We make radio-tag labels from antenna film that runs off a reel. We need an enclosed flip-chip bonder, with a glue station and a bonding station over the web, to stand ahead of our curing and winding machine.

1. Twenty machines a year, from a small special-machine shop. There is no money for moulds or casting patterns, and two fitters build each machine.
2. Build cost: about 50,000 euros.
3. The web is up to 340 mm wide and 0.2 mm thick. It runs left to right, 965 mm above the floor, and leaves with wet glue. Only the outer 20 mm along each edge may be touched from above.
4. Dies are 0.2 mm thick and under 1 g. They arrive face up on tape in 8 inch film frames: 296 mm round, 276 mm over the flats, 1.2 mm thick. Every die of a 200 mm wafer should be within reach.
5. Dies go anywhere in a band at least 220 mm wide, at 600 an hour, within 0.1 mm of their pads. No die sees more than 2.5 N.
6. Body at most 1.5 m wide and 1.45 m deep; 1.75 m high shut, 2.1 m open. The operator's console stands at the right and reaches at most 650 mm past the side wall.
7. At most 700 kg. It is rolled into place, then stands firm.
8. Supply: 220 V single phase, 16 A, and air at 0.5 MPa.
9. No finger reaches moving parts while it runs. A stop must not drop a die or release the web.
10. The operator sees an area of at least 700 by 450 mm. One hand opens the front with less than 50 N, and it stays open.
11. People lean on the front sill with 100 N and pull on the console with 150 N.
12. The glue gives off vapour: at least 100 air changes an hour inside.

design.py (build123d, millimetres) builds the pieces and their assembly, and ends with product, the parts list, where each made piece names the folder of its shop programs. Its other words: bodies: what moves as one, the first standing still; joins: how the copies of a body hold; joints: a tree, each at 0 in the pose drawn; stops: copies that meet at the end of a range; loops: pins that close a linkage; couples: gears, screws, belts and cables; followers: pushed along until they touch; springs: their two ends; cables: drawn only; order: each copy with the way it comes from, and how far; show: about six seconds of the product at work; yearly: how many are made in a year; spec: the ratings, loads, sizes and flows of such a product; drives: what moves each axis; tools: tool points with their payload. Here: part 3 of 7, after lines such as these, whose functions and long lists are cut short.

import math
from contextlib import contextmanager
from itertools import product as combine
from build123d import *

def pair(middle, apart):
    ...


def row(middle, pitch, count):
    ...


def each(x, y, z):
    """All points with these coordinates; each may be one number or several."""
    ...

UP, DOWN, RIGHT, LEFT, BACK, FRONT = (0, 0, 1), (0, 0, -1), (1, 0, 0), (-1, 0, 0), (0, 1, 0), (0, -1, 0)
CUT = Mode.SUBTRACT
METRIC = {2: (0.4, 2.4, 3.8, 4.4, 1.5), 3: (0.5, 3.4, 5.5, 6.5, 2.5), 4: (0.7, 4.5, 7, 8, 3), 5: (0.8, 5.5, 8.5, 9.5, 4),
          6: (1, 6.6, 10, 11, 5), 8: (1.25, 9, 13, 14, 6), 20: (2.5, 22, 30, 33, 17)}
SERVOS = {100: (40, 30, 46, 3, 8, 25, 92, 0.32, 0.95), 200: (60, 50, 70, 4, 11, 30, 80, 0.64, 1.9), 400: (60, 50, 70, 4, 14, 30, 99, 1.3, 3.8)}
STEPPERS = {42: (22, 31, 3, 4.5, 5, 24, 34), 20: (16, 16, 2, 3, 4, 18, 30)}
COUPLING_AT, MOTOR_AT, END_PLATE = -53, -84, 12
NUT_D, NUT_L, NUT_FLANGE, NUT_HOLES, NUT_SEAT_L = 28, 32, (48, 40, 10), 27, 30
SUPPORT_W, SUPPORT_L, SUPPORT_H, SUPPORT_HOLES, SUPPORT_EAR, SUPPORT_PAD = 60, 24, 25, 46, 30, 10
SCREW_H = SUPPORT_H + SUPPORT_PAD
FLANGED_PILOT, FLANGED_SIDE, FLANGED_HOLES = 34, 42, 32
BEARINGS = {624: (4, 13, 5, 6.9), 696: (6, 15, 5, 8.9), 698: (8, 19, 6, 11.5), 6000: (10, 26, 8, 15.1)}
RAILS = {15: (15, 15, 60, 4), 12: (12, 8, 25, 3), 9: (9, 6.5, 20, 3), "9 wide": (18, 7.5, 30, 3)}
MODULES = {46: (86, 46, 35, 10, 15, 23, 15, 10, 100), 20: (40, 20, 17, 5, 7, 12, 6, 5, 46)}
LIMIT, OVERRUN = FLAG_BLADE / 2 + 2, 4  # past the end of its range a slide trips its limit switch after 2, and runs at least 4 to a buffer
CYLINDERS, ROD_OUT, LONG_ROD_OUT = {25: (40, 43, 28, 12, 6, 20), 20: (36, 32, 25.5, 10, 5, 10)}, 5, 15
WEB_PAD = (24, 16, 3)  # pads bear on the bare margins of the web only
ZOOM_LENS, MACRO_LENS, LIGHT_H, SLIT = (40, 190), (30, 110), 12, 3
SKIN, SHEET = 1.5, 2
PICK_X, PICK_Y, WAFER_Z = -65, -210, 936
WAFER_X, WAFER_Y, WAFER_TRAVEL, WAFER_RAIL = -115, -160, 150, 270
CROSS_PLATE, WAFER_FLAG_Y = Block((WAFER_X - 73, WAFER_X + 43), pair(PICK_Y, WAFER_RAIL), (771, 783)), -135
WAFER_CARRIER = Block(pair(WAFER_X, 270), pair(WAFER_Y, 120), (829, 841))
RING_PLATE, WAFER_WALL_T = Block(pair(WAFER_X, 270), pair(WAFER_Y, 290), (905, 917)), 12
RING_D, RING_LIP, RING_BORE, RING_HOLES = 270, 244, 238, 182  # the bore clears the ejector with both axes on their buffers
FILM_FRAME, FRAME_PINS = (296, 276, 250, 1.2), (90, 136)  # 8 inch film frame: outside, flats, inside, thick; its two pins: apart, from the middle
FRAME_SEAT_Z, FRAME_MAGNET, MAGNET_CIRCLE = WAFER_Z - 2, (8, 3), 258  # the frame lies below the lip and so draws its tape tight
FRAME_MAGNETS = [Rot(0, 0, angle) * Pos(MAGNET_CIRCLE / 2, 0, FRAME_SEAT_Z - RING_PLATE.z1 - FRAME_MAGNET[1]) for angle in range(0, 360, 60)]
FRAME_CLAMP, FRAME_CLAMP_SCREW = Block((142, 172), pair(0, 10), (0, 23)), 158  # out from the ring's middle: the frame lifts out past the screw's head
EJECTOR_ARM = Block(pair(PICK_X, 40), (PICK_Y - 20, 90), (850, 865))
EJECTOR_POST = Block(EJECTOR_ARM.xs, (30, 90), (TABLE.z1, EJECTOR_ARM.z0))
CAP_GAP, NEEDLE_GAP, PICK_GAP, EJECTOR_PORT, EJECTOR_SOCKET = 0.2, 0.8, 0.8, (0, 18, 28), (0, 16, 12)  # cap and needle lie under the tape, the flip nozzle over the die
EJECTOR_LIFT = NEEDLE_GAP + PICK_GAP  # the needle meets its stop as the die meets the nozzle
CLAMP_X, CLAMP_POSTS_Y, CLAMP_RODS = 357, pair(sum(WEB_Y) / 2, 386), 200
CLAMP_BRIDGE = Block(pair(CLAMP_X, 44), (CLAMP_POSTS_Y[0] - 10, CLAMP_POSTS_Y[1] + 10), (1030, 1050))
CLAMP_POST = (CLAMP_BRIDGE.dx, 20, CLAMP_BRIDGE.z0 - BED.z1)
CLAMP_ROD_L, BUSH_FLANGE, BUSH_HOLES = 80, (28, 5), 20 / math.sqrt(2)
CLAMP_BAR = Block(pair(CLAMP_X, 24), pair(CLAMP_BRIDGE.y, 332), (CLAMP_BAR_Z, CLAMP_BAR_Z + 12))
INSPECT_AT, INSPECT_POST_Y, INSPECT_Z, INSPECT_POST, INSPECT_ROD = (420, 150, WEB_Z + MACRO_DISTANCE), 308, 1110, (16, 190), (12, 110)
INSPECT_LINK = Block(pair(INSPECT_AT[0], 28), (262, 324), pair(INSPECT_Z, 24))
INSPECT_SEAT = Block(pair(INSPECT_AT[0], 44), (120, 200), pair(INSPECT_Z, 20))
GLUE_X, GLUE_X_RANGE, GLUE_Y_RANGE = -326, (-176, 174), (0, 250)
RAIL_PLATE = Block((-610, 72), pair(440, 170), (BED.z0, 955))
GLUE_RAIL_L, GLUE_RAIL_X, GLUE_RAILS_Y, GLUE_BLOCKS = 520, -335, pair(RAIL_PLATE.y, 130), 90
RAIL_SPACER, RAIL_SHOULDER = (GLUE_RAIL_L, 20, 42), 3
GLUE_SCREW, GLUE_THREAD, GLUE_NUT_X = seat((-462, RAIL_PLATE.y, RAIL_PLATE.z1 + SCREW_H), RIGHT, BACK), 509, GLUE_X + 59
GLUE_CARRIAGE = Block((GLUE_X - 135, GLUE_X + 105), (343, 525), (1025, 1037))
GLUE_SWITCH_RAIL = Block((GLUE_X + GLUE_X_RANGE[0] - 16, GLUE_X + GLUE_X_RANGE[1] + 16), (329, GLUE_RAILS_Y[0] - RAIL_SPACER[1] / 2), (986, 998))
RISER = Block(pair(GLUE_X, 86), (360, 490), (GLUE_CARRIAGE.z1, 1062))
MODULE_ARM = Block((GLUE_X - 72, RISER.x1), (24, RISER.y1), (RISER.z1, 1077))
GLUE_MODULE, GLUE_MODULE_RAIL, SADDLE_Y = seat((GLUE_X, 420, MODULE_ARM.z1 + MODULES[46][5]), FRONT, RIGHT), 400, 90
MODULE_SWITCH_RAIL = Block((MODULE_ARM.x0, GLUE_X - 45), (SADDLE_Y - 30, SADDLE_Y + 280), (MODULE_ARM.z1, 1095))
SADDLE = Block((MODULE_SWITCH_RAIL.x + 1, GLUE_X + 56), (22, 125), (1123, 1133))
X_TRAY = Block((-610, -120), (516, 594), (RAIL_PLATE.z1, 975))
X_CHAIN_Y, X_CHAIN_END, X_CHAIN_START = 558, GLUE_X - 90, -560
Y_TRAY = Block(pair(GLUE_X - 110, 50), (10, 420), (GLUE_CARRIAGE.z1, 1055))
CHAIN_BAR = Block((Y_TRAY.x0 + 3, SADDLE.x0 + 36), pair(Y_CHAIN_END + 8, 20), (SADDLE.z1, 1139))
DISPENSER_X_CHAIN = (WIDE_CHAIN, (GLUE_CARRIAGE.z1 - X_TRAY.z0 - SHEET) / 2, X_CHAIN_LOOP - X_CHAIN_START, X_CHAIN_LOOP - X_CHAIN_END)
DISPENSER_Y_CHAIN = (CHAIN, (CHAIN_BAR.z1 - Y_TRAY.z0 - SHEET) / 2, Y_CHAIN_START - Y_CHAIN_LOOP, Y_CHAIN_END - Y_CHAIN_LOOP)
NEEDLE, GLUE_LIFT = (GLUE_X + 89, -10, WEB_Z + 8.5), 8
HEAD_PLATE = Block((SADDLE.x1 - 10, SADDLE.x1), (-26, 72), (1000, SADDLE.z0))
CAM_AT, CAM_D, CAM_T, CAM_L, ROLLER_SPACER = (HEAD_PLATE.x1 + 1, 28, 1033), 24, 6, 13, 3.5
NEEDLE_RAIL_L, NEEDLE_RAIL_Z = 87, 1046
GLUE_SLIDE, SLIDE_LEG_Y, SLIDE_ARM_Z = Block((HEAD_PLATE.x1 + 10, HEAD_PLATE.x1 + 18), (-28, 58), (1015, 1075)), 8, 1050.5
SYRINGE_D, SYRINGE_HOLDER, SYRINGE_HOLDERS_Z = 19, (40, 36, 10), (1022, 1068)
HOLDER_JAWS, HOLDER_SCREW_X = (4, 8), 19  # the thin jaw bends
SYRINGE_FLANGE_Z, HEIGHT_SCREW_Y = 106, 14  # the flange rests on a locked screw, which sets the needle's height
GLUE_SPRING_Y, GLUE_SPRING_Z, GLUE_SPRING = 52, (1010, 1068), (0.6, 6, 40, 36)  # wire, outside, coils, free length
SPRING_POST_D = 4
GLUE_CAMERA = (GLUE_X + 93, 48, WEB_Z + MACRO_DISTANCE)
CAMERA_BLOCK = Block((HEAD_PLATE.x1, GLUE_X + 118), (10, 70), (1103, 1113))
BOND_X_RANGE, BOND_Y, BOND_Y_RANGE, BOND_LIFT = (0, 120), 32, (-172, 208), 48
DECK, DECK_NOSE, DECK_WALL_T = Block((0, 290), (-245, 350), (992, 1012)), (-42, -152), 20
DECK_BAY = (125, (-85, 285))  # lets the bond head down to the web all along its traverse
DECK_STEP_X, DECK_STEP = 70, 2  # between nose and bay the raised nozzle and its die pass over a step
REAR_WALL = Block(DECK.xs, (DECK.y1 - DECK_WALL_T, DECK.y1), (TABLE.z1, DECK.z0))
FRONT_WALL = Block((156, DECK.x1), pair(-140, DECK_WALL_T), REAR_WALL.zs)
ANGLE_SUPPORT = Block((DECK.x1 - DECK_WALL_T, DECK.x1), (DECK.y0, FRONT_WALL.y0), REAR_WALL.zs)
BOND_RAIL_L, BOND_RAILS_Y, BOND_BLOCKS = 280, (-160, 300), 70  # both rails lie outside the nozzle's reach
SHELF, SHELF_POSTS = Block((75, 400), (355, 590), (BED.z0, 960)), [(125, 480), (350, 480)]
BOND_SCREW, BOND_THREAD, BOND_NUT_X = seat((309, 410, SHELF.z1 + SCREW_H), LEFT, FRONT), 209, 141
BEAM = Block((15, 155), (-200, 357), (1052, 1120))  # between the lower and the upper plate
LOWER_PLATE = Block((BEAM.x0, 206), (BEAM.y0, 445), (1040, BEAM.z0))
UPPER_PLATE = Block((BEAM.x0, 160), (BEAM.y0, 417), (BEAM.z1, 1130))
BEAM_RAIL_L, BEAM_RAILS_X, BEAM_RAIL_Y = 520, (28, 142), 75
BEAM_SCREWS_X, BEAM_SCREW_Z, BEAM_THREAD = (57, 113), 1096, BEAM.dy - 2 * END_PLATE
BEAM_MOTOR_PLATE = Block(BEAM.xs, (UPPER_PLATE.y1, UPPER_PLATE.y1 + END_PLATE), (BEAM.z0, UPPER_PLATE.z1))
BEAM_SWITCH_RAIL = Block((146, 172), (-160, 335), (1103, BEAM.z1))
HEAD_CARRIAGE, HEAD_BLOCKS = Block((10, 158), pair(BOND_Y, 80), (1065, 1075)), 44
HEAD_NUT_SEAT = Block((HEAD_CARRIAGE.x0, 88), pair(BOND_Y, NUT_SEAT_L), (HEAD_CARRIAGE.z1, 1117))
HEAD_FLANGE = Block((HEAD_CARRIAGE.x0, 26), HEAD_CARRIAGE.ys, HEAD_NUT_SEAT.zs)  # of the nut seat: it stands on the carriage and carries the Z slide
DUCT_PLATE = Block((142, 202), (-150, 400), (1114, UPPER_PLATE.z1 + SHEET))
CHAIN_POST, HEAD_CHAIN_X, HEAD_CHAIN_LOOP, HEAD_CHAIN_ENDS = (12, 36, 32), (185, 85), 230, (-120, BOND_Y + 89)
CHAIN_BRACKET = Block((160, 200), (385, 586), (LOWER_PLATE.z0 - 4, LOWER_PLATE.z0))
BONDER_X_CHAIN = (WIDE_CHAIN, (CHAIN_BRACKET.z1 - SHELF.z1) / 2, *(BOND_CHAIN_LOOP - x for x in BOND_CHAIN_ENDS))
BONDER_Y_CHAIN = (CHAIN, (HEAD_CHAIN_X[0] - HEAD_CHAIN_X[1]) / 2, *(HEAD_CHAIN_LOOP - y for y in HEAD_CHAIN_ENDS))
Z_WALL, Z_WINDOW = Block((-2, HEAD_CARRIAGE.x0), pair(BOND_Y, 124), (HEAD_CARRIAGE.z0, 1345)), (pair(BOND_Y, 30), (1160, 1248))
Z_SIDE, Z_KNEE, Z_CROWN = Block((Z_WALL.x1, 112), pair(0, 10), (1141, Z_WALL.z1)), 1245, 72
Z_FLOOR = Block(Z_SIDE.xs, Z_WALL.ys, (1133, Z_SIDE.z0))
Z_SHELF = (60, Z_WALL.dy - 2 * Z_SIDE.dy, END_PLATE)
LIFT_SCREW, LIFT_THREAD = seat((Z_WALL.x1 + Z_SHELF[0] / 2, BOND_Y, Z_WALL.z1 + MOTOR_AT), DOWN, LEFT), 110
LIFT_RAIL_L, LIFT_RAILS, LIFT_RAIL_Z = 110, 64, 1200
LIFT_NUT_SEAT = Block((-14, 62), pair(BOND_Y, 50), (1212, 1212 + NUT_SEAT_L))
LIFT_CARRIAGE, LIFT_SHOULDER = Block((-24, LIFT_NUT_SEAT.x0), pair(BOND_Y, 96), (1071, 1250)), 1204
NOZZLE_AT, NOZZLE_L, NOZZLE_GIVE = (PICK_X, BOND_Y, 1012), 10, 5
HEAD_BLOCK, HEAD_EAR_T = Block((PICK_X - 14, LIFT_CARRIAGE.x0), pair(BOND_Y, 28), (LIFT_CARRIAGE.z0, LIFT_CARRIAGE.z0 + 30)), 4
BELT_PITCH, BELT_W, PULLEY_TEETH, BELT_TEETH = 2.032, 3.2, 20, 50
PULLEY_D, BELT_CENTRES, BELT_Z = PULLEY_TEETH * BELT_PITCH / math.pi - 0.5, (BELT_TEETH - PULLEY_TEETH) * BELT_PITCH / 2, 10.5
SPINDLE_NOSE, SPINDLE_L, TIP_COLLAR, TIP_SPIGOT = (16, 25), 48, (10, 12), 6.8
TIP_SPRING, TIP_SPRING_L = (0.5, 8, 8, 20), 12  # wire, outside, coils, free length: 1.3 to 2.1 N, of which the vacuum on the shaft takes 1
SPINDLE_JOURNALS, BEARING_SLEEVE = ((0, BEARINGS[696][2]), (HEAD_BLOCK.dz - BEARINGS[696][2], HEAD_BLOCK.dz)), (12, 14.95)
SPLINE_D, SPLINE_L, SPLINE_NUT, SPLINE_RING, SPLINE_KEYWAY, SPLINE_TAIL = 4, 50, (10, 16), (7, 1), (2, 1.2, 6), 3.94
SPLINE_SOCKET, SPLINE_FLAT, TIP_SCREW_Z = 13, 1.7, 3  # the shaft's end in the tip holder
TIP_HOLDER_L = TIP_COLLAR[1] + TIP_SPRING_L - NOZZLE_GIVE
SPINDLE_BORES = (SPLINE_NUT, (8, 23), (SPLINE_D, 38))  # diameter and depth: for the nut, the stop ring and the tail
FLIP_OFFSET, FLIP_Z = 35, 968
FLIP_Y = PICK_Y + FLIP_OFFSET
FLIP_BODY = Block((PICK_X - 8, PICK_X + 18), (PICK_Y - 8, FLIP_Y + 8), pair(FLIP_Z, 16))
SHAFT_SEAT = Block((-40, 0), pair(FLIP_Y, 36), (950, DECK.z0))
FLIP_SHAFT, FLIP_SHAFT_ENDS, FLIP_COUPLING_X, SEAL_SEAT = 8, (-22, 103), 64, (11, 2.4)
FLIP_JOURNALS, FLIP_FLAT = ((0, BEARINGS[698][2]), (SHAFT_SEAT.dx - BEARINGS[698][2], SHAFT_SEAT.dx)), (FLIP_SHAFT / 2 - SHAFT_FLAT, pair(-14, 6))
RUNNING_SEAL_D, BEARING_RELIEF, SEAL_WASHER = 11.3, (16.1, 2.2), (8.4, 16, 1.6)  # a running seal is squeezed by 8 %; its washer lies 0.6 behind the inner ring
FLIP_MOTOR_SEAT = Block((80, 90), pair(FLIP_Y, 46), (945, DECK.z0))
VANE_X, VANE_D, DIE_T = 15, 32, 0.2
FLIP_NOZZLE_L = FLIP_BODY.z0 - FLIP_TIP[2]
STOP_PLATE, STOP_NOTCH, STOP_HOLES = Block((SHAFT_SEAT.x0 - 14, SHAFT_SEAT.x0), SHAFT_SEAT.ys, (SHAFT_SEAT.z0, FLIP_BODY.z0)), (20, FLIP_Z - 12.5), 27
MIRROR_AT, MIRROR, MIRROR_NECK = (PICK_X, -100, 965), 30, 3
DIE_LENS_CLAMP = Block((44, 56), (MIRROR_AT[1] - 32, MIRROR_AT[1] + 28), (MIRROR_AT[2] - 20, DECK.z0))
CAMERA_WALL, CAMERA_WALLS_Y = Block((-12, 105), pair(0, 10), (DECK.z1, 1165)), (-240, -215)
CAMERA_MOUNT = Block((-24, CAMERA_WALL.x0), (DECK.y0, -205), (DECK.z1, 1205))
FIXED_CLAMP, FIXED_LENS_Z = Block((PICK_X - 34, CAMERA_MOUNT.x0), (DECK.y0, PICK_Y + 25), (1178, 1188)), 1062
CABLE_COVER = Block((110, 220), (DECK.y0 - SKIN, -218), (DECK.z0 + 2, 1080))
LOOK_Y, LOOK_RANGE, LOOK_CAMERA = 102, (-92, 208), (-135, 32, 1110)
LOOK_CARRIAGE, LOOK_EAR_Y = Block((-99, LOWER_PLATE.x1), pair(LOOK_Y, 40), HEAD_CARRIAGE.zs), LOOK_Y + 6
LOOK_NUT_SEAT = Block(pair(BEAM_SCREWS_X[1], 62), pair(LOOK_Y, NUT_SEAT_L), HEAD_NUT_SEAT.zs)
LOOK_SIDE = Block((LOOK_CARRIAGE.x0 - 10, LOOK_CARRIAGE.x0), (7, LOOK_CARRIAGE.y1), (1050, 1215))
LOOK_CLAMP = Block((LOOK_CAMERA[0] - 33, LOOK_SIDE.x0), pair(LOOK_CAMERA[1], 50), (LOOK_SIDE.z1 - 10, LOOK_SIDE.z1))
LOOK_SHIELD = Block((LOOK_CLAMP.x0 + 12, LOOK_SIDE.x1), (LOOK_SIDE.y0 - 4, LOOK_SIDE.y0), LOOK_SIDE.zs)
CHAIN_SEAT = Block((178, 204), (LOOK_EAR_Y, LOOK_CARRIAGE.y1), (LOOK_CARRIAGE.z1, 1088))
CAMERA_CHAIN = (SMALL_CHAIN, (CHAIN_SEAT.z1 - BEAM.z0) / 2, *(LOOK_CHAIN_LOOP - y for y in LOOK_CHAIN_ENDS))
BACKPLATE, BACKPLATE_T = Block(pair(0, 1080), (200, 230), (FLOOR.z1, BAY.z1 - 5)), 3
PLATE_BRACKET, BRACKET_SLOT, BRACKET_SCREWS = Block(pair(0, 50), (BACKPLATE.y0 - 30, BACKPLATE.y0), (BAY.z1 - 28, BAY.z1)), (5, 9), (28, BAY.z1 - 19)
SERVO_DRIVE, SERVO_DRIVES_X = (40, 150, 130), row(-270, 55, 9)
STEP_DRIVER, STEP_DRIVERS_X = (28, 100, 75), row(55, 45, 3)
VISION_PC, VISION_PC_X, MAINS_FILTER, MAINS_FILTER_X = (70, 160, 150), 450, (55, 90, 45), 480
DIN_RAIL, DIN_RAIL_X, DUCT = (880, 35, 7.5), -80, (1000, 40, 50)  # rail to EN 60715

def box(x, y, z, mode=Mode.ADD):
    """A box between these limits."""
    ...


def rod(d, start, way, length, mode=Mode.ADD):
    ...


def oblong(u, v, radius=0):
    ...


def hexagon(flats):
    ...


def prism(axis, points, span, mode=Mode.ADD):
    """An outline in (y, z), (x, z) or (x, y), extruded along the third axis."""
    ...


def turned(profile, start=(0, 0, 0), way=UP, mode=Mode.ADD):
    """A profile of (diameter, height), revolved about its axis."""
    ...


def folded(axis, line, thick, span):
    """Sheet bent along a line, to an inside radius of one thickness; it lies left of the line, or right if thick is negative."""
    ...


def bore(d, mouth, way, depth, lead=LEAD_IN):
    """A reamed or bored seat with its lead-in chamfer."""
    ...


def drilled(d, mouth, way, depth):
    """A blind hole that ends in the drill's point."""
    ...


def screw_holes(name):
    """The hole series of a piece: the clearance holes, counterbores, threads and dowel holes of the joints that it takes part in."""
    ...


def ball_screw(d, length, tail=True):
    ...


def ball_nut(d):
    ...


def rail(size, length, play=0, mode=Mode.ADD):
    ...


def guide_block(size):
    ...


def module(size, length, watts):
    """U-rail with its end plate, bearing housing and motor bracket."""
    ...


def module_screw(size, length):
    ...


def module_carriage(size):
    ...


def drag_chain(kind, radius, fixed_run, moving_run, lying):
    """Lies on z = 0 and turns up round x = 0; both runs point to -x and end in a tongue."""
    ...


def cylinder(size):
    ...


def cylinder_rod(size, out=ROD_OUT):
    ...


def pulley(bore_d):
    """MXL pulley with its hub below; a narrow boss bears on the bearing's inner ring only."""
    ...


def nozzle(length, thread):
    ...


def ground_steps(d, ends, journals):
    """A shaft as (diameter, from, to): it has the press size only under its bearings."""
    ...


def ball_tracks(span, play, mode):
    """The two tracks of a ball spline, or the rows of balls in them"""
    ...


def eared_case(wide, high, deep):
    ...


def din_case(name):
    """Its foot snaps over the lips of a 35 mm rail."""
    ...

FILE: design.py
def make_wafer_module_screw():
    with BuildPart() as piece:
        module_screw(46, WAFER_RAIL)
    return piece.part


def make_wafer_module_nut():
    with BuildPart() as piece:
        module_carriage(46)
        screw_holes("Wafer module nut")
    return piece.part


def make_wafer_buffer():
    with BuildPart() as piece:
        rod(16, (0, 0, 0), UP, (WAFER_RAIL - WAFER_TRAVEL - MODULES[46][8]) / 2 - OVERRUN)
    return piece.part


def make_cross_plate():
    with BuildPart() as piece:
        Box(*CROSS_PLATE.size)
        screw_holes("Cross plate")
    return piece.part


def make_wafer_carrier():
    with BuildPart() as piece:
        Box(*WAFER_CARRIER.size)
        screw_holes("Wafer carrier")
    return piece.part


def make_wafer_wall():
    with BuildPart() as piece:
        Box(WAFER_WALL_T, WAFER_CARRIER.dy, RING_PLATE.z0 - WAFER_CARRIER.z1)
        screw_holes("Wafer wall")
    return piece.part


def make_ring_plate():
    with BuildPart() as piece:
        Box(*RING_PLATE.size)
        fillet(piece.edges().filter_by(Axis.Z), 30)
        Hole(RING_BORE / 2)
        screw_holes("Ring plate")
    return piece.part


def make_wafer_ring():
    """Stays on the machine: the film frame lies on its ledge, the tape on its lip."""
    with BuildPart() as piece:
        ledge, top = FRAME_SEAT_Z - RING_PLATE.z1, WAFER_Z - RING_PLATE.z1
        turned([(RING_BORE, 0), (RING_D, 0), (RING_D, ledge), (RING_LIP, ledge), (RING_LIP, top), (RING_BORE, top)])
        for at in FRAME_MAGNETS:
            rod(FRAME_MAGNET[0] + 0.1, at.position, UP, FRAME_MAGNET[1], CUT)
        screw_holes("Wafer ring")
    return piece.part


def make_frame_magnet():
    with BuildPart() as piece:
        rod(FRAME_MAGNET[0], (0, 0, 0), UP, FRAME_MAGNET[1])
    return piece.part


def make_film_frame():
    """The carrier that a diced wafer comes on, without its tape."""
    with BuildPart() as piece:
        (outside, flats, inside, thick), (apart, pin_y) = FILM_FRAME, FRAME_PINS
        with BuildSketch():
            Circle(outside / 2)
            Rectangle(flats, flats, mode=Mode.INTERSECT)
            Circle(inside / 2, mode=CUT)
            with Locations(*each(pair(0, apart), pin_y + 3 * math.sqrt(2), 0)):
                Rectangle(10, 10, 45, mode=CUT)
        extrude(amount=thick)
    return piece.part


def make_frame_clamp():
    """A strap on its heel: slackened, it swings clear of the film frame."""
    with BuildPart() as piece:
        b, nose = FRAME_CLAMP, FRAME_SEAT_Z + FILM_FRAME[3] - RING_PLATE.z1
        with Locations(b.home):
            prism("y", [(b.x0, nose), (b.x1 - 6, nose), (b.x1 - 6, b.z0), (b.x1, b.z0), (b.x1, b.z1), (b.x0, b.z1)], b.ys)
            rod(METRIC[4][1], (FRAME_CLAMP_SCREW, 0, b.z1), DOWN, b.dz, CUT)
    return piece.part


def make_ejector_post():
    with BuildPart() as piece:
        Box(*EJECTOR_POST.size)
        screw_holes("Ejector post")
    return piece.part


def make_ejector_arm():
    with BuildPart() as piece:
        Box(*EJECTOR_ARM.size)
        screw_holes("Ejector arm")
    return piece.part


def make_ejector():
    with BuildPart() as piece:
        top = WAFER_Z - EJECTOR_ARM.z1 - CAP_GAP
        prism("z", oblong(pair(0, 38), pair(0, 38), 4), (0, 6))
        turned([(0, 6), (24, 6), (24, 35), (12, 38), (12, top), (1.1, top), (1.1, 30 + EJECTOR_LIFT), (16.1, 30 + EJECTOR_LIFT), (16.1, 15), (0, 15)])
        rod(8, EJECTOR_PORT, FRONT, 8)  # vacuum holds the tape down on the cap
        box(pair(0, 8), (10, EJECTOR_SOCKET[1]), pair(EJECTOR_SOCKET[2], 6))  # keyed socket of the coil
        screw_holes("Ejector")
    return piece.part


def make_ejector_needle():
    with BuildPart() as piece:
        top = WAFER_Z - EJECTOR_ARM.z1 - NEEDLE_GAP
        turned([(0, 15), (16, 15), (16, 30), (1, 30), (1, top - 2), (0.2, top), (0, top)])
    return piece.part


# ---------------------------------------------------------------- Work clamp and inspection camera


def make_clamp_post():
    with BuildPart() as piece:
        Box(*CLAMP_POST)
        screw_holes("Clamp post")
    return piece.part


def make_clamp_bridge():
    with BuildPart() as piece:
        Box(*CLAMP_BRIDGE.size)
        Hole(8)
        for y in pair(0, CLAMP_RODS):
            bore(12, (0, y, CLAMP_BRIDGE.dz / 2), DOWN, CLAMP_BRIDGE.dz)
        screw_holes("Clamp bridge")
    return piece.part


def make_clamp_bar():
    with BuildPart() as piece:
        Box(*CLAMP_BAR.size)
        screw_holes("Clamp bar")
    return piece.part


def make_clamp_pad():
    with BuildPart() as piece:
        Box(*WEB_PAD)
    return piece.part


def make_clamp_link():
    with BuildPart() as piece:
        length = CLAMP_BRIDGE.z1 - ROD_OUT - CLAMP_BAR.z1
        turned([(6.6, 0), (11, 0), (12, 0.5), (12, length - 0.5), (11, length), (6.6, length)])
    return piece.part


def make_clamp_rod():
    with BuildPart() as piece:
        turned([(0, 0), (6, 0), (6, CLAMP_ROD_L - 0.5), (5, CLAMP_ROD_L), (0, CLAMP_ROD_L)])
        screw_holes("Clamp rod")
    return piece.part


def make_ball_bush():
    with BuildPart() as piece:
        across, thick = BUSH_FLANGE
        turned([(6.04, thick - 19), (11.4, thick - 19), (11.98, thick - 18.7), (11.98, 0), (across, 0), (across, thick), (6.04, thick)])
        screw_holes("Ball bush")
    return piece.part


def make_clamp_cylinder():
    with BuildPart() as piece:
        cylinder(25)
        screw_holes("Clamp cylinder")
    return piece.part


def make_clamp_piston():
    with BuildPart() as piece:
        cylinder_rod(25)
        screw_holes("Clamp piston")
    return piece.part


def make_inspection_post():
    with BuildPart() as piece:
        rod(INSPECT_POST[0], (-INSPECT_POST[1] / 2, 0, 0), RIGHT, INSPECT_POST[1])
        screw_holes("Inspection post")
    return piece.part


def make_inspection_rod():
    with BuildPart() as piece:
        rod(INSPECT_ROD[0], (-INSPECT_ROD[1] / 2, 0, 0), RIGHT, INSPECT_ROD[1])
    return piece.part


def make_inspection_link():
    with BuildPart() as piece:
        b = INSPECT_LINK
        Box(*b.size)
        with Locations(b.home):
            bore(INSPECT_POST[0] + 0.1, (b.x, INSPECT_POST_Y, b.z0), UP, b.dz)
            drilled(INSPECT_ROD[0] + 0.1, (b.x, b.y0, b.z), BACK, 26)
        screw_holes("Inspection link")
    return piece.part


def make_inspection_seat():
    with BuildPart() as piece:
        b = INSPECT_SEAT
        Box(*b.size)
        with Locations(b.home):
            box(b.xs, (b.y0, INSPECT_AT[1]), (b.z0 + 10, b.z1), CUT)
            rod(MACRO_LENS[0], (*INSPECT_AT[:2], b.z1), DOWN, b.dz, CUT)
            box(pair(b.x, SLIT), (b.y0, INSPECT_AT[1]), b.zs, CUT)
            drilled(INSPECT_ROD[0] + 0.1, (b.x, b.y1, b.z), FRONT, 26)
        screw_holes("Inspection seat")
    return piece.part


# ---------------------------------------------------------------- Dispensing station


def make_rail_plate():
    with BuildPart() as piece:
        Box(*RAIL_PLATE.size)
        screw_holes("Rail plate")
    return piece.part


def make_rail_spacer():
    with BuildPart() as piece:
        length, wide, high = RAIL_SPACER
        Box(*RAIL_SPACER)
        box(pair(0, length), (-wide / 2, -RAILS[15][0] / 2), (high / 2, high / 2 + RAIL_SHOULDER))  # the rail's datum
        screw_holes("Rail spacer")
    return piece.part


def make_dispenser_rail():
    with BuildPart() as piece:
        rail(15, GLUE_RAIL_L)
        screw_holes("Dispenser rail")
    return piece.part


def make_dispenser_block():
    with BuildPart() as piece:
        guide_block(15)
        screw_holes("Dispenser block")
    return piece.part


def make_dispenser_screw():
    with BuildPart() as piece:
        ball_screw(15, GLUE_THREAD)
    return piece.part


def make_dispenser_nut():
    with BuildPart() as piece:
        ball_nut(15)
        screw_holes("Dispenser nut")
    return piece.part


def make_dispenser_carriage():
    with BuildPart() as piece:
        b, (left, right), end = GLUE_CARRIAGE, (X_CHAIN_END - 22, X_CHAIN_END + 2), X_CHAIN_Y + 30
        with Locations(b.home):  # the ear carries the moving end of the chain
            prism("z", [(b.x0, b.y0), (b.x1, b.y0), (b.x1, b.y1), (right, b.y1, 9), (right, end), (left, end), (left, b.y1, 9), (b.x0, b.y1)], b.zs)
        screw_holes("Dispenser carriage")
    return piece.part


def make_traverse_switch_rail():
    with BuildPart() as piece:
        Box(*GLUE_SWITCH_RAIL.size)
        screw_holes("Traverse switch rail")
    return piece.part


def make_riser():
    with BuildPart() as piece:
        Box(*RISER.size)
        screw_holes("Riser")
    return piece.part


def make_module_arm():
    with BuildPart() as piece:
        Box(*MODULE_ARM.size)
        screw_holes("Module arm")
    return piece.part


def make_cross_module():
    with BuildPart() as piece:
        module(46, GLUE_MODULE_RAIL, 200)
        screw_holes("Cross module")
    return piece.part


def make_cross_module_screw():
    with BuildPart() as piece:
        module_screw(46, GLUE_MODULE_RAIL)
    return piece.part


def make_cross_module_nut():
    with BuildPart() as piece:
        module_carriage(46)
        screw_holes("Cross module nut")
    return piece.part


def make_cross_buffer():
    with BuildPart() as piece:
        rod(16, (0, 0, 0), UP, GLUE_MODULE.position.Y - SADDLE_Y - GLUE_Y_RANGE[1] - MODULES[46][8] / 2 - OVERRUN)
    return piece.part


def make_module_switch_rail():
    with BuildPart() as piece:
        Box(*MODULE_SWITCH_RAIL.size)
        screw_holes("Module switch rail")
    return piece.part


def make_saddle():
    with BuildPart() as piece:
        Box(*SADDLE.size)
        screw_holes("Saddle")
    return piece.part


def make_chain_bar():
    with BuildPart() as piece:
        Box(*CHAIN_BAR.size)
        screw_holes("Chain bar")
    return piece.part


def make_traverse_chain_tray():
    with BuildPart() as piece:
        b = X_TRAY
        with Locations(b.home):
            folded("x", [(b.y0, b.z0), (b.y1, b.z0), (b.y1, b.z1)], SHEET, b.xs)
        screw_holes("Traverse chain tray")
    return piece.part


def make_cross_chain_tray():
    with BuildPart() as piece:
        b = Y_TRAY
        with Locations(b.home):
            folded("y", [(b.x0, b.z1), (b.x0, b.z0), (b.x1, b.z0), (b.x1, b.z1)], SHEET, b.ys)
        screw_holes("Cross chain tray")
    return piece.part


def make_dispenser_x_chain():
    with BuildPart() as piece:
        drag_chain(*DISPENSER_X_CHAIN, lying=True)
        screw_holes("Dispenser X chain")
    return piece.part


def make_dispenser_x_chain_bow():
    with BuildPart() as piece:
        drag_chain(*DISPENSER_X_CHAIN, lying=False)
        screw_holes("Dispenser X chain bow")
    return piece.part


def make_dispenser_y_chain():
    with BuildPart() as piece:
        drag_chain(*DISPENSER_Y_CHAIN, lying=True)
        screw_holes("Dispenser Y chain")
    return piece.part


def make_dispenser_y_chain_bow():
    with BuildPart() as piece:
        drag_chain(*DISPENSER_Y_CHAIN, lying=False)
        screw_holes("Dispenser Y chain bow")
    return piece.part


def make_head_plate():
    with BuildPart() as piece:
        b = HEAD_PLATE
        with Locations(b.home):
            prism("x", [(b.y0, b.z0), (b.y1, b.z0), (b.y1, b.z1), (b.y0 + 30, b.z1), (b.y0, b.z1 - 30)], b.xs)
            bore(STEPPERS[42][0], (b.x0, *CAM_AT[1:]), RIGHT, b.dx)
        screw_holes("Head plate")
    return piece.part


def make_glue_cam():
    with BuildPart() as piece:
        rod(CAM_D, (0, GLUE_LIFT / 2, 0), UP, CAM_L)  # an eccentric, with the set screw beside its track
        bore(STEPPERS[42][4], (0, 0, CAM_L), DOWN, CAM_L, 0.3)
        screw_holes("Glue cam")
    return piece.part


def make_needle_rail():
    with BuildPart() as piece:
        rail(9, NEEDLE_RAIL_L)
        screw_holes("Needle rail")
    return piece.part


def make_needle_block():
    with BuildPart() as piece:
        guide_block(9)
        screw_holes("Needle block")
    return piece.part


def make_glue_slide():
    with BuildPart() as piece:
        b = GLUE_SLIDE
        with Locations(b.home):
            prism("x", [(b.y0, b.z0), (SLIDE_LEG_Y, b.z0), (SLIDE_LEG_Y, SLIDE_ARM_Z, 4.5), (b.y1, SLIDE_ARM_Z), (b.y1, b.z1), (b.y0, b.z1)], b.xs)
        screw_holes("Glue slide")
    return piece.part


def make_syringe_holder():
    with BuildPart() as piece:
        (length, wide, high), back = SYRINGE_HOLDER, GLUE_SLIDE.x1 - NEEDLE[0]
        side, wall, tip, front, rear = wide / 2, SYRINGE_D / 2 + 3, back + length, SLIT / 2 + HOLDER_JAWS[0], SLIT / 2 + HOLDER_JAWS[1]
        prism("z", [(back, -side), (-5, -side), (-5, -wall, 3.5), (6, -wall, 5), (13, -front, 3.5), (tip, -front), (tip, rear), (13, rear, 3.5), (5, side), (back, side)], pair(0, high))
        Hole(SYRINGE_D / 2)
        box((0, tip), pair(0, SLIT), pair(0, high), CUT)
        screw_holes("Syringe holder")
    return piece.part


def make_syringe():
    with BuildPart() as piece:
        barrel, flange = SYRINGE_D - 0.04, SYRINGE_FLANGE_Z
        prism("z", oblong(pair(0, 22), pair(0, 35), 6), (flange, flange + 2))
        turned([(0, 0), (0.9, 0), (0.9, 13), (6, 16), (8, 28), (barrel, 35), (barrel, flange), (23, flange), (23, 114), (8, 114), (8, 122), (0, 122)])
        turned([(0, 0), (0.4, 0), (0.4, 16), (4, 28), (16, 36), (16, 108), (4.1, 108), (4.1, 122), (0, 122)], mode=CUT)
    return piece.part


def make_roller_screw():
    with BuildPart() as piece:
        turned([(0, -1.2), (6.5, -1.2), (6.5, 0), (4, 0), (4, 15.5), (3, 16), (0, 16)])
        prism("z", hexagon(2), (-1.2, 1), CUT)
    return piece.part


def make_roller_spacer():
    with BuildPart() as piece:
        turned(oblong((4.1, 6), (0, ROLLER_SPACER)))
    return piece.part


def make_spring_post():
    with BuildPart() as piece:
        turned([(0, -5), (3, -5), (3, 0), (SPRING_POST_D, 0), (SPRING_POST_D, 4.4), (2.6, 4.4), (2.6, 5.6), (SPRING_POST_D, 5.6), (SPRING_POST_D, 8.5), (0, 8.5)])
    return piece.part


def make_glue_spring():
    with BuildPart() as piece:
        wire, outside = GLUE_SPRING[:2]
        turned(oblong((outside - 2 * wire, outside), (0, GLUE_SPRING_Z[1] - GLUE_SPRING_Z[0] - SPRING_POST_D)))
    return piece.part


def make_camera_block():
    with BuildPart() as piece:
        b, (x, y, _) = CAMERA_BLOCK, GLUE_CAMERA
        with Locations(b.home):
            prism("z", [(b.x0, b.y0), (x, b.y0), (x + 12, 2 * y - b.y1, 9), (b.x1, 2 * y - b.y1), (b.x1, b.y1), (b.x0, b.y1)], b.zs)
            rod(MACRO_LENS[0], (x, y, b.z1), DOWN, b.dz, CUT)
            box((x, b.x1), pair(y, SLIT), b.zs, CUT)
        screw_holes("Camera block")
    return piece.part


# ---------------------------------------------------------------- Bonding station


def make_rear_wall():
    with BuildPart() as piece:
        Box(*REAR_WALL.size)
        screw_holes("Rear wall")
    return piece.part


def make_front_wall():
    with BuildPart() as piece:
        Box(*FRONT_WALL.size)
        screw_holes("Front wall")
    return piece.part


def make_angle_support():
    with BuildPart() as piece:
        Box(*ANGLE_SUPPORT.size)
        screw_holes("Angle support")
    return piece.part

def make_deck():
    with BuildPart() as piece:
        b, (x, y), (deep, (front, rear)) = DECK, DECK_NOSE, DECK_BAY
        with Locations(b.home):  # the nose carries the flipper and the fixed camera
            prism("z", [(x, b.y0), (b.x1, b.y0), (b.x1, b.y1), (b.x0, b.y1), (b.x0, rear), (deep, rear, 9), (deep, front, 9), (b.x0, front), (b.x0, y, 9), (x, y)], b.zs)
            prism("z", [(x, y), (DECK_STEP_X, y, 9), (DECK_STEP_X, front), (x, front)], (b.z1 - DECK_STEP, b.z1), CUT)
        screw_holes("Deck")
    return piece.part


def make_shelf():
    with BuildPart() as piece:
        Box(*SHELF.size)
        screw_holes("Shelf")
    return piece.part


def make_bonder_rail():
    with BuildPart() as piece:
        rail(15, BOND_RAIL_L)
        screw_holes("Bonder rail")
    return piece.part


def make_bonder_block():
    with BuildPart() as piece:
        guide_block(15)
        screw_holes("Bonder block")
    return piece.part


def make_bonder_screw():
    with BuildPart() as piece:
        ball_screw(15, BOND_THREAD)
    return piece.part


def make_bonder_nut():
    with BuildPart() as piece:
        ball_nut(15)
        screw_holes("Bonder nut")
    return piece.part


def make_nut_spacer():
    with BuildPart() as piece:
        box(pair(0, SUPPORT_W), (SCREW_H, LOWER_PLATE.z0 - BOND_SCREW.position.Z), (0, NUT_SEAT_L))
        screw_holes("Nut spacer")
    return piece.part


def make_lower_plate():
    with BuildPart() as piece:
        Box(*LOWER_PLATE.size)
        screw_holes("Lower plate")
    return piece.part


def make_upper_plate():
    with BuildPart() as piece:
        Box(*UPPER_PLATE.size)
        screw_holes("Upper plate")
    return piece.part


def make_beam_front_plate():
    with BuildPart() as piece:
        Box(BEAM.dx, END_PLATE, BEAM.dz)
        for x in BEAM_SCREWS_X:
            bore(BEARINGS[6000][1], (x - BEAM.x, -END_PLATE / 2, BEAM_SCREW_Z - BEAM.z), BACK, END_PLATE)
        screw_holes("Beam front plate")
    return piece.part


def make_beam_rear_plate():
    with BuildPart() as piece:
        Box(BEAM.dx, END_PLATE, BEAM.dz)
        for x in BEAM_SCREWS_X:
            bore(FLANGED_PILOT, (x - BEAM.x, END_PLATE / 2, BEAM_SCREW_Z - BEAM.z), FRONT, END_PLATE)
        screw_holes("Beam rear plate")
    return piece.part


def make_beam_motor_plate():
    with BuildPart() as piece:
        b = BEAM_MOTOR_PLATE
        Box(*b.size)
        with Locations(b.home):
            for x, watts in zip(BEAM_SCREWS_X, (200, 100)):
                bore(SERVOS[watts][1], (x, b.y1, BEAM_SCREW_Z), FRONT, b.dy)
        screw_holes("Beam motor plate")
    return piece.part


def make_beam_rail():
    with BuildPart() as piece:
        rail(12, BEAM_RAIL_L)
        screw_holes("Beam rail")
    return piece.part


def make_beam_block():
    with BuildPart() as piece:
        guide_block(12)
        screw_holes("Beam block")
    return piece.part


def make_head_screw():
    with BuildPart() as piece:
        ball_screw(15, BEAM_THREAD)
    return piece.part


def make_head_nut():
    with BuildPart() as piece:
        ball_nut(15)
        screw_holes("Head nut")
    return piece.part


def make_camera_screw():
    with BuildPart() as piece:
        ball_screw(15, BEAM_THREAD)
    return piece.part


def make_camera_nut():
    with BuildPart() as piece:
        ball_nut(15)
        screw_holes("Camera nut")
    return piece.part


def make_head_carriage():
    with BuildPart() as piece:
        Box(*HEAD_CARRIAGE.size)
        screw_holes("Head carriage")
    return piece.part


def make_head_nut_seat():
    with BuildPart() as piece:
        b, f = HEAD_NUT_SEAT, HEAD_FLANGE
        with Locations(b.home):
            prism("z", [(f.x0, f.y0), (f.x1, f.y0), (f.x1, b.y0, 6.5), (b.x1, b.y0), (b.x1, b.y1), (f.x1, b.y1, 6.5), (f.x1, f.y1), (f.x0, f.y1)], b.zs)
            bore(NUT_D, (BEAM_SCREWS_X[0], b.y1, BEAM_SCREW_Z), FRONT, b.dy)
        screw_holes("Head nut seat")
    return piece.part


def make_camera_carriage():
    with BuildPart() as piece:
        b, edge = LOOK_CARRIAGE, HEAD_CARRIAGE.x1
        with Locations(b.home):
            prism("z", [(b.x0, b.y0), (edge, b.y0), (edge, LOOK_EAR_Y, 3.5), (b.x1, LOOK_EAR_Y), (b.x1, b.y1), (b.x0, b.y1)], b.zs)
        screw_holes("Camera carriage")
    return piece.part


def make_camera_nut_seat():
    with BuildPart() as piece:
        b = LOOK_NUT_SEAT
        Box(*b.size)
        bore(NUT_D, (0, b.dy / 2, 0), FRONT, b.dy)
        screw_holes("Camera nut seat")
    return piece.part


def make_beam_switch_rail():
    with BuildPart() as piece:
        Box(*BEAM_SWITCH_RAIL.size)
        screw_holes("Beam switch rail")
    return piece.part


def make_duct_plate():
    with BuildPart() as piece:
        b = DUCT_PLATE
        with Locations(b.home):
            folded("y", [(b.x0, b.z1), (b.x1, b.z1), (b.x1, b.z0)], -SHEET, b.ys)
        screw_holes("Duct plate")
    return piece.part


def make_chain_post():
    with BuildPart() as piece:
        Box(*CHAIN_POST)
        screw_holes("Chain post")
    return piece.part


def make_chain_seat():
    with BuildPart() as piece:
        Box(*CHAIN_SEAT.size)
        screw_holes("Chain seat")
    return piece.part


def make_chain_bracket():
    with BuildPart() as piece:
        Box(*CHAIN_BRACKET.size)
        fillet(piece.edges().filter_by(Axis.Z), 3)
        screw_holes("Chain bracket")
    return piece.part


def make_bonder_x_chain():
    with BuildPart() as piece:
        drag_chain(*BONDER_X_CHAIN, lying=True)
        screw_holes("Bonder X chain")
    return piece.part


def make_bonder_x_chain_bow():
    with BuildPart() as piece:
        drag_chain(*BONDER_X_CHAIN, lying=False)
        screw_holes("Bonder X chain bow")
    return piece.part


def make_bonder_y_chain():
    with BuildPart() as piece:
        drag_chain(*BONDER_Y_CHAIN, lying=True)
        screw_holes("Bonder Y chain")
    return piece.part


def make_bonder_y_chain_bow():
    with BuildPart() as piece:
        drag_chain(*BONDER_Y_CHAIN, lying=False)
        screw_holes("Bonder Y chain bow")
    return piece.part


def make_camera_chain():
    with BuildPart() as piece:
        drag_chain(*CAMERA_CHAIN, lying=True)
        screw_holes("Camera chain")
    return piece.part


def make_camera_chain_bow():
    with BuildPart() as piece:
        drag_chain(*CAMERA_CHAIN, lying=False)
        screw_holes("Camera chain bow")
    return piece.part


# ---------------------------------------------------------------- Z slide and bond head


def make_lift_wall():
    with BuildPart() as piece:
        b, (front, rear), step_z = Z_WALL, HEAD_CARRIAGE.ys, BEAM.z1
        with Locations(b.home):
            prism("x", [(front, b.z0), (rear, b.z0), (rear, step_z, 9), (b.y1, step_z), (b.y1, b.z1), (b.y0, b.z1), (b.y0, step_z), (front, step_z, 9)], b.xs)
            prism("x", oblong(*Z_WINDOW, 6.5), b.xs, CUT)
        screw_holes("Lift wall")
    return piece.part


def make_lift_side():
    with BuildPart() as piece:
        b = Z_SIDE
        with Locations(b.home):
            prism("y", [(b.x0, b.z0), (b.x1, b.z0), (b.x1, Z_KNEE, 3), (Z_CROWN, b.z1), (b.x0, b.z1)], b.ys)
        screw_holes("Lift side")
    return piece.part


def make_lift_floor():
    with BuildPart() as piece:
        b, ear = Z_FLOOR, HEAD_CHAIN_X[1]
        with Locations(b.home):
            prism("z", [(b.x0, b.y0), (b.x1, b.y0), (b.x1, b.y1 + 38), (ear, b.y1 + 38), (ear, b.y1, 6.5), (b.x0, b.y1)], b.zs)
        screw_holes("Lift floor")
    return piece.part


def make_lift_support_plate():
    with BuildPart() as piece:
        Box(*Z_SHELF)
        bore(FLANGED_PILOT, (0, 0, END_PLATE / 2), DOWN, END_PLATE)
        screw_holes("Lift support plate")
    return piece.part


def make_lift_motor_plate():
    with BuildPart() as piece:
        Box(*Z_SHELF)
        bore(SERVOS[100][1], (0, 0, END_PLATE / 2), DOWN, END_PLATE)
        screw_holes("Lift motor plate")
    return piece.part


def make_lift_cover():
    with BuildPart() as piece:
        b = Z_SIDE
        with Locations(b.home):
            folded("y", [(b.x1, b.z0), (b.x1, Z_KNEE), (Z_CROWN, b.z1)], -SKIN, pair(0, Z_WALL.dy))
        screw_holes("Lift cover")
    return piece.part


def make_lift_rail():
    with BuildPart() as piece:
        rail("9 wide", LIFT_RAIL_L)
        screw_holes("Lift rail")
    return piece.part


def make_lift_block():
    with BuildPart() as piece:
        guide_block("9 wide")
        screw_holes("Lift block")
    return piece.part


def make_lift_screw():
    with BuildPart() as piece:
        ball_screw(16, LIFT_THREAD, tail=False)
    return piece.part


def make_lift_nut():
    with BuildPart() as piece:
        ball_nut(16)
        screw_holes("Lift nut")
    return piece.part


def make_lift_nut_seat():
    with BuildPart() as piece:
        b, (front, rear), neck = LIFT_NUT_SEAT, pair(BOND_Y, 24), Z_WALL.x1 + 9
        with Locations(b.home):
            prism("z", [(b.x0, front), (neck, front, 6.5), (neck, b.y0), (b.x1, b.y0), (b.x1, b.y1), (neck, b.y1), (neck, rear, 6.5), (b.x0, rear)], b.zs)
            bore(NUT_D, (LIFT_SCREW.position.X, BOND_Y, b.z1), DOWN, b.dz)
        screw_holes("Lift nut seat")
    return piece.part


def make_lift_carriage():
    with BuildPart() as piece:
        b, (front, rear) = LIFT_CARRIAGE, HEAD_BLOCK.ys
        with Locations(b.home):
            prism("x", [(front, b.z0), (rear, b.z0), (rear, LIFT_SHOULDER, 25), (b.y1, LIFT_SHOULDER), (b.y1, b.z1), (b.y0, b.z1), (b.y0, LIFT_SHOULDER), (front, LIFT_SHOULDER, 25)], b.xs)
        screw_holes("Lift carriage")
    return piece.part


def make_head_block():
    with BuildPart() as piece:
        b, ear_x, ear_y = HEAD_BLOCK, 2 * PICK_X - HEAD_BLOCK.x0, BOND_Y + BELT_CENTRES + 13
        with Locations(b.home):
            prism("z", [(b.x0, b.y0, 6), (b.x1, b.y0), (b.x1, b.y1), (ear_x, b.y1, 6.5), (ear_x, ear_y, 3), (b.x0, ear_y, 3)], b.zs)
            box(b.xs, (b.y1, ear_y), (b.z0, b.z1 - HEAD_EAR_T), CUT)
            bore(BEARINGS[696][1], (PICK_X, BOND_Y, b.z0), UP, b.dz)
            rod(STEPPERS[20][0] + 0.5, (PICK_X, BOND_Y + BELT_CENTRES, b.z1), DOWN, HEAD_EAR_T, CUT)  # the motor slides in its holes to tension the belt
        screw_holes("Head block")
    return piece.part


def spindle_steps():
    return ground_steps(BEARINGS[696][0], (0, SPINDLE_L), SPINDLE_JOURNALS)


def make_spindle():
    with BuildPart() as piece:
        (nose, length), (*shank, (end, _)) = SPINDLE_NOSE, [(d, z) for d, *span in spindle_steps() for z in span]
        turned([(3.8, -length), (nose - 1, -length), (nose, 0.5 - length), (nose, -1), (8, -1), (8, 0), *shank, (end, SPINDLE_L - 0.3), (end - 0.6, SPINDLE_L), (3.8, SPINDLE_L)])
        for d, depth in SPINDLE_BORES:
            rod(d, (0, 0, -length), UP, depth, CUT)
        screw_holes("Spindle")
    return piece.part


def make_bearing_sleeve():
    with BuildPart() as piece:
        turned(oblong(BEARING_SLEEVE, (0, HEAD_BLOCK.dz - 2 * BEARINGS[696][2])))
    return piece.part


def make_spline_shaft():
    with BuildPart() as piece:
        ring, end = SPLINE_SOCKET + NOZZLE_GIVE + SPLINE_NUT[1], SPLINE_D - 0.04
        turned([(1.5, 0), (end - 0.6, 0), (end, 0.3), (end, SPLINE_SOCKET), (SPLINE_D, SPLINE_SOCKET), (SPLINE_D, ring), (SPLINE_RING[0], ring), (SPLINE_RING[0], ring + SPLINE_RING[1]),
                (SPLINE_TAIL, ring + SPLINE_RING[1]), (SPLINE_TAIL, SPLINE_L), (1.5, SPLINE_L)])
        ball_tracks((SPLINE_SOCKET, ring), 0, CUT)
        box((-SPLINE_D, -SPLINE_FLAT), pair(0, SPLINE_D), pair(TIP_SCREW_Z, 3), CUT)
    return piece.part


def make_spline_nut():
    with BuildPart() as piece:
        (d, length), (wide, deep, long) = SPLINE_NUT, SPLINE_KEYWAY
        turned([(SPLINE_D + 0.002, 0), (d, 0), (d, length - 0.3), (d - 0.6, length), (SPLINE_D + 0.002, length)])
        ball_tracks((1, length - 1), 0.002, Mode.ADD)
        box((-d, deep - d / 2), pair(0, wide), pair(length / 2, long), CUT)
    return piece.part


def make_tip_holder():
    """Its spigot guides the spring, and ends the give against the spline's nut."""
    with BuildPart() as piece:
        collar, high = TIP_COLLAR
        turned([(2.5, 0), (collar - 0.6, 0), (collar, 0.3), (collar, high), (TIP_SPIGOT, high), (TIP_SPIGOT, TIP_HOLDER_L - 0.3), (TIP_SPIGOT - 0.6, TIP_HOLDER_L), (2.5, TIP_HOLDER_L)])
        rod(SPLINE_D, (0, 0, TIP_HOLDER_L), DOWN, SPLINE_SOCKET, CUT)
        screw_holes("Tip holder")
    return piece.part


def make_tip_spring():
    with BuildPart() as piece:
        wire, outside = TIP_SPRING[:2]
        turned(oblong((outside - 2 * wire, outside), (0, TIP_SPRING_L)))
    return piece.part


def make_bond_nozzle():
    with BuildPart() as piece:
        nozzle(NOZZLE_L, 3)
    return piece.part


def make_rotary_union():
    with BuildPart() as piece:
        collet = spindle_steps()[-1][0] - 0.02
        turned([(collet, -4), (10, -4), (10, 12), (4.1, 12), (4.1, 0), (collet, 0)])
    return piece.part


def make_spindle_pulley():
    with BuildPart() as piece:
        pulley(BEARINGS[696][0])
        screw_holes("Spindle pulley")
    return piece.part


def make_motor_pulley():
    with BuildPart() as piece:
        pulley(STEPPERS[20][4])
        screw_holes("Motor pulley")
    return piece.part


def make_belt():
    with BuildPart() as piece:
        with BuildSketch():
            SlotCenterToCenter(BELT_CENTRES, PULLEY_D + 1.3)
            SlotCenterToCenter(BELT_CENTRES, PULLEY_D, mode=CUT)
            with GridLocations(BELT_PITCH, PULLEY_D, 12, 2):
                Rectangle(0.8, 0.9)
        extrude(amount=BELT_W / 2, both=True)
    return piece.part


# ---------------------------------------------------------------- Flipper and cameras


def make_shaft_seat():
    with BuildPart() as piece:
        b, (_, outside, wide, _) = SHAFT_SEAT, BEARINGS[698]
        Box(*b.size)
        with Locations(b.home):
            rod(FLIP_SHAFT + 0.6, (b.x0, FLIP_Y, FLIP_Z), RIGHT, b.dx, CUT)  # the vacuum gallery
            for x, way in zip(b.xs, (RIGHT, LEFT)):
                bore(outside, (x, FLIP_Y, FLIP_Z), way, wide)
                rod(BEARING_RELIEF[0], (x, FLIP_Y, FLIP_Z), way, wide + BEARING_RELIEF[1], CUT)  # the shoulder meets the outer ring only
                rod(RUNNING_SEAL_D, (x, FLIP_Y, FLIP_Z), way, wide + BEARING_RELIEF[1] + SEAL_SEAT[1], CUT)
        screw_holes("Shaft seat")
    return piece.part


def make_shaft_seal():
    with BuildPart() as piece:
        Torus(4.9, 0.9)
    return piece.part


def make_seal_washer():
    with BuildPart() as piece:
        turned(oblong(SEAL_WASHER[:2], (0, SEAL_WASHER[2])))
    return piece.part


def flip_shaft_steps():
    return ground_steps(FLIP_SHAFT, FLIP_SHAFT_ENDS, FLIP_JOURNALS)


def make_flip_shaft():
    with BuildPart() as piece:
        (end, left), *shank, (_, right) = [(d, z) for d, *span in flip_shaft_steps() for z in span]
        turned([(0, left), (end - 1, left), (end, left + 0.5), *shank, (end, right - 0.5), (end - 1, right), (0, right)])
        drilled(4, (0, 0, left), UP, SHAFT_SEAT.dx / 2 - left + 2)
        rod(2.5, (FLIP_SHAFT / 2, 0, SHAFT_SEAT.dx / 2), LEFT, FLIP_SHAFT / 2, CUT)
        box((-FLIP_SHAFT, -FLIP_FLAT[0]), pair(0, FLIP_SHAFT), FLIP_FLAT[1], CUT)  # for the flip body's set screw
    return piece.part


def make_shaft_spacer():
    """Its collar shuts the seal into the flip body; its neck bears on the inner ring only."""
    with BuildPart() as piece:
        inside, length = FLIP_SHAFT + 0.1, SHAFT_SEAT.x0 - FLIP_BODY.x1
        turned([(inside, 0), (13.4, 0), (14, 0.3), (14, 1.5), (11, 1.5), (11, length - 0.3), (10.4, length), (inside, length)])
    return piece.part


def make_stop_plate():
    """The stepper holds the flip body against it at either end of the half turn, so that pick and handover repeat"""
    with BuildPart() as piece:
        b, (front, rear), floor = STOP_PLATE, pair(FLIP_Y, STOP_NOTCH[0]), STOP_NOTCH[1]
        with Locations(b.home):
            prism("x", [(b.y0, b.z0), (b.y1, b.z0), (b.y1, b.z1), (rear, b.z1), (rear, floor, 3.5), (front, floor, 3.5), (front, b.z1), (b.y0, b.z1)], b.xs)
        screw_holes("Stop plate")
    return piece.part


def make_flip_body():
    with BuildPart() as piece:
        b = FLIP_BODY
        Box(*b.size)
        with Locations(b.home):
            drilled(FLIP_SHAFT + 0.1, (b.x1, FLIP_Y, FLIP_Z), LEFT, b.x1 - PICK_X + 3)
            rod(SEAL_SEAT[0], (b.x1, FLIP_Y, FLIP_Z), LEFT, SEAL_SEAT[1], CUT)
            rod(3.3, (PICK_X, b.y0, FLIP_Z), BACK, FLIP_Y - b.y0, CUT)  # vacuum way, plugged at the front
        screw_holes("Flip body")
    return piece.part


def make_flip_nozzle():
    with BuildPart() as piece:
        nozzle(FLIP_NOZZLE_L, 4)
    return piece.part


def make_sensing_ring():
    with BuildPart() as piece:
        turned([(FLIP_SHAFT, 0), (VANE_D, 0), (VANE_D, 2), (16, 2), (16, VANE_X), (11, VANE_X), (11, VANE_X + 1), (FLIP_SHAFT, VANE_X + 1)])
        for y in pair(0, 24):  # they let the light through at pick and at handover
            rod(3, (0, y, 0), UP, 2, CUT)
        screw_holes("Sensing ring")
    return piece.part


def make_flip_motor_seat():
    with BuildPart() as piece:
        b = FLIP_MOTOR_SEAT
        Box(*b.size)
        with Locations(b.home):
            bore(STEPPERS[42][0], (b.x1, FLIP_Y, FLIP_Z), LEFT, b.dx)
        screw_holes("Flip motor seat")
    return piece.part


def make_die_lens_clamp():
    with BuildPart() as piece:
        b, (_, y, z) = DIE_LENS_CLAMP, MIRROR_AT
        Box(*b.size)
        with Locations(b.home):
            rod(MACRO_LENS[0], (b.x0, y, z), RIGHT, b.dx, CUT)
            box(b.xs, (y, b.y1), pair(z, SLIT), CUT)
        screw_holes("Die lens clamp")
    return piece.part


def make_mirror_head():
    """Screws onto a lens's M26 filter thread, and offers the same thread to the ring light."""
    with BuildPart() as piece:
        half = MIRROR / 2
        box((-half, half + MIRROR_NECK), pair(0, MIRROR), pair(0, MIRROR))
        rod(26, (half + MIRROR_NECK, 0, 0), LEFT, 5, CUT)
        turned(oblong((22, 26), (half, half + 4)))
    return piece.part


def make_camera_wall():
    with BuildPart() as piece:
        b = CAMERA_WALL
        with Locations(b.home):
            prism("y", [(b.x0, b.z0), (b.x1, b.z0), (b.x1, b.z1 - 55), (b.x1 - 50, b.z1), (b.x0, b.z1)], b.ys)
        screw_holes("Camera wall")
    return piece.part


def make_camera_mount():
    with BuildPart() as piece:
        Box(*CAMERA_MOUNT.size)
        screw_holes("Camera mount")
    return piece.part


def make_fixed_lens_clamp():
    with BuildPart() as piece:
        b, front = FIXED_CLAMP, 2 * PICK_Y - FIXED_CLAMP.y1
        with Locations(b.home):
            prism("z", [(b.x0, front), (PICK_X, front, 30), (b.x1, b.y0), (b.x1, CAMERA_MOUNT.y1), (PICK_X + 15, b.y1), (b.x0, b.y1)], b.zs)
            rod(ZOOM_LENS[0], (PICK_X, PICK_Y, b.z1), DOWN, b.dz, CUT)
            box((b.x0, PICK_X), pair(PICK_Y, SLIT), b.zs, CUT)
        screw_holes("Fixed lens clamp")
    return piece.part


def make_cable_cover():
    with BuildPart() as piece:
        b = CABLE_COVER
        with Locations(b.home):
            folded("x", [(b.y0, b.z0), (b.y0, b.z1), (b.y1, b.z1)], -SKIN, b.xs)
        screw_holes("Cable cover")
    return piece.part


def make_camera_side():
    with BuildPart() as piece:
        b, knee = LOOK_SIDE, LOOK_CARRIAGE.z1 + 10
        with Locations(b.home):
            prism("x", [(b.y0, b.z0), (b.y1, b.z0), (b.y1, knee), (LOOK_CLAMP.y1, knee, 20), (LOOK_CLAMP.y1, b.z1), (b.y0, b.z1)], b.xs)
        screw_holes("Camera side")
    return piece.part


def make_camera_shield():
    with BuildPart() as piece:
        Box(*LOOK_SHIELD.size)
        screw_holes("Camera shield")
    return piece.part


def make_travelling_lens_clamp():
    with BuildPart() as piece:
        b, (x, y, _) = LOOK_CLAMP, LOOK_CAMERA
        Box(*b.size)
        with Locations(b.home):
            rod(ZOOM_LENS[0], (x, y, b.z1), DOWN, b.dz, CUT)
            box((b.x0, x), pair(y, SLIT), b.zs, CUT)
        screw_holes("Travelling lens clamp")
    return piece.part


# ---------------------------------------------------------------- Electrics and air


def make_backplate():
    with BuildPart() as piece:
        b = BACKPLATE
        with Locations(b.home):
            folded("x", [(b.y1, b.z0), (b.y0, b.z0), (b.y0, b.z1), (b.y1, b.z1)], -BACKPLATE_T, b.xs)
        screw_holes("Backplate")
    return piece.part


def make_backplate_bracket():
    """Its slots take up the height of the welded frame."""
    with BuildPart() as piece:
        b, (apart, z) = PLATE_BRACKET, BRACKET_SCREWS
        with Locations(b.home):
            folded("x", [(b.y1, b.z0), (b.y1, b.z1), (b.y0, b.z1)], BACKPLATE_T, b.xs)
            for x in pair(0, apart):
                prism("y", oblong(pair(x, BRACKET_SLOT[0]), pair(z, BRACKET_SLOT[1]), 2), (b.y1 - BACKPLATE_T, b.y1), CUT)
        screw_holes("Backplate bracket")
    return piece.part


def make_servo_drive():
    with BuildPart() as piece:
        eared_case(*SERVO_DRIVE)
        screw_holes("Servo drive")
    return piece.part


def make_stepper_driver():
    with BuildPart() as piece:
        eared_case(*STEP_DRIVER)
        screw_holes("Stepper driver")
    return piece.part


def make_coil_driver():
    with BuildPart() as piece:
        eared_case(*STEP_DRIVER)
        screw_holes("Coil driver")
    return piece.part


def make_vision_pc():
    with BuildPart() as piece:
        eared_case(*VISION_PC)
        screw_holes("Vision PC")
    return piece.part


def make_mains_filter():
    with BuildPart() as piece:
        eared_case(*MAINS_FILTER)
        screw_holes("Mains filter")
    return piece.part


def make_din_rail():
    with BuildPart() as piece:
        length, across, top = DIN_RAIL
        half = [(13.5, 0), (13.5, top - 1), (across / 2, top - 1), (across / 2, top), (12.5, top), (12.5, 1)]
        prism("x", half + [(-y, z) for y, z in half[::-1]], pair(0, length))
        screw_holes("DIN rail")
    return piece.part


def make_wiring_duct():
    with BuildPart() as piece:
        length, wide, deep = DUCT
        box(pair(0, length), pair(0, wide), (0, deep))
        box(pair(0, length), pair(0, wide - 4), (2, deep), CUT)
        with Locations(*each(row(0, 27.5, 35), 0, deep)):
            Box(12, wide, 2 * deep - 20, mode=CUT)
        screw_holes("Wiring duct")
    return piece.part


def make_plc():
    with BuildPart() as piece:
        din_case("PLC")
    return piece.part


def make_light_controller():
    with BuildPart() as piece:
        din_case("Light controller")
    return piece.part


def make_power_supply():
    with BuildPart() as piece:
        din_case("Power supply")
    return piece.part


def make_safety_relay():
    with BuildPart() as piece:
        din_case("Safety relay")
    return piece.part


def make_contactor():
    with BuildPart() as piece:
        din_case("Contactor")
    return piece.part


def make_terminal_strip():
    with BuildPart() as piece:
        din_case("Terminal strip")
    return piece.part


def make_breaker():
    with BuildPart() as piece:
        din_case("Breaker")
    return piece.part


def make_fan_breaker():
    with BuildPart() as piece:
        din_case("Fan breaker")
    return piece.part
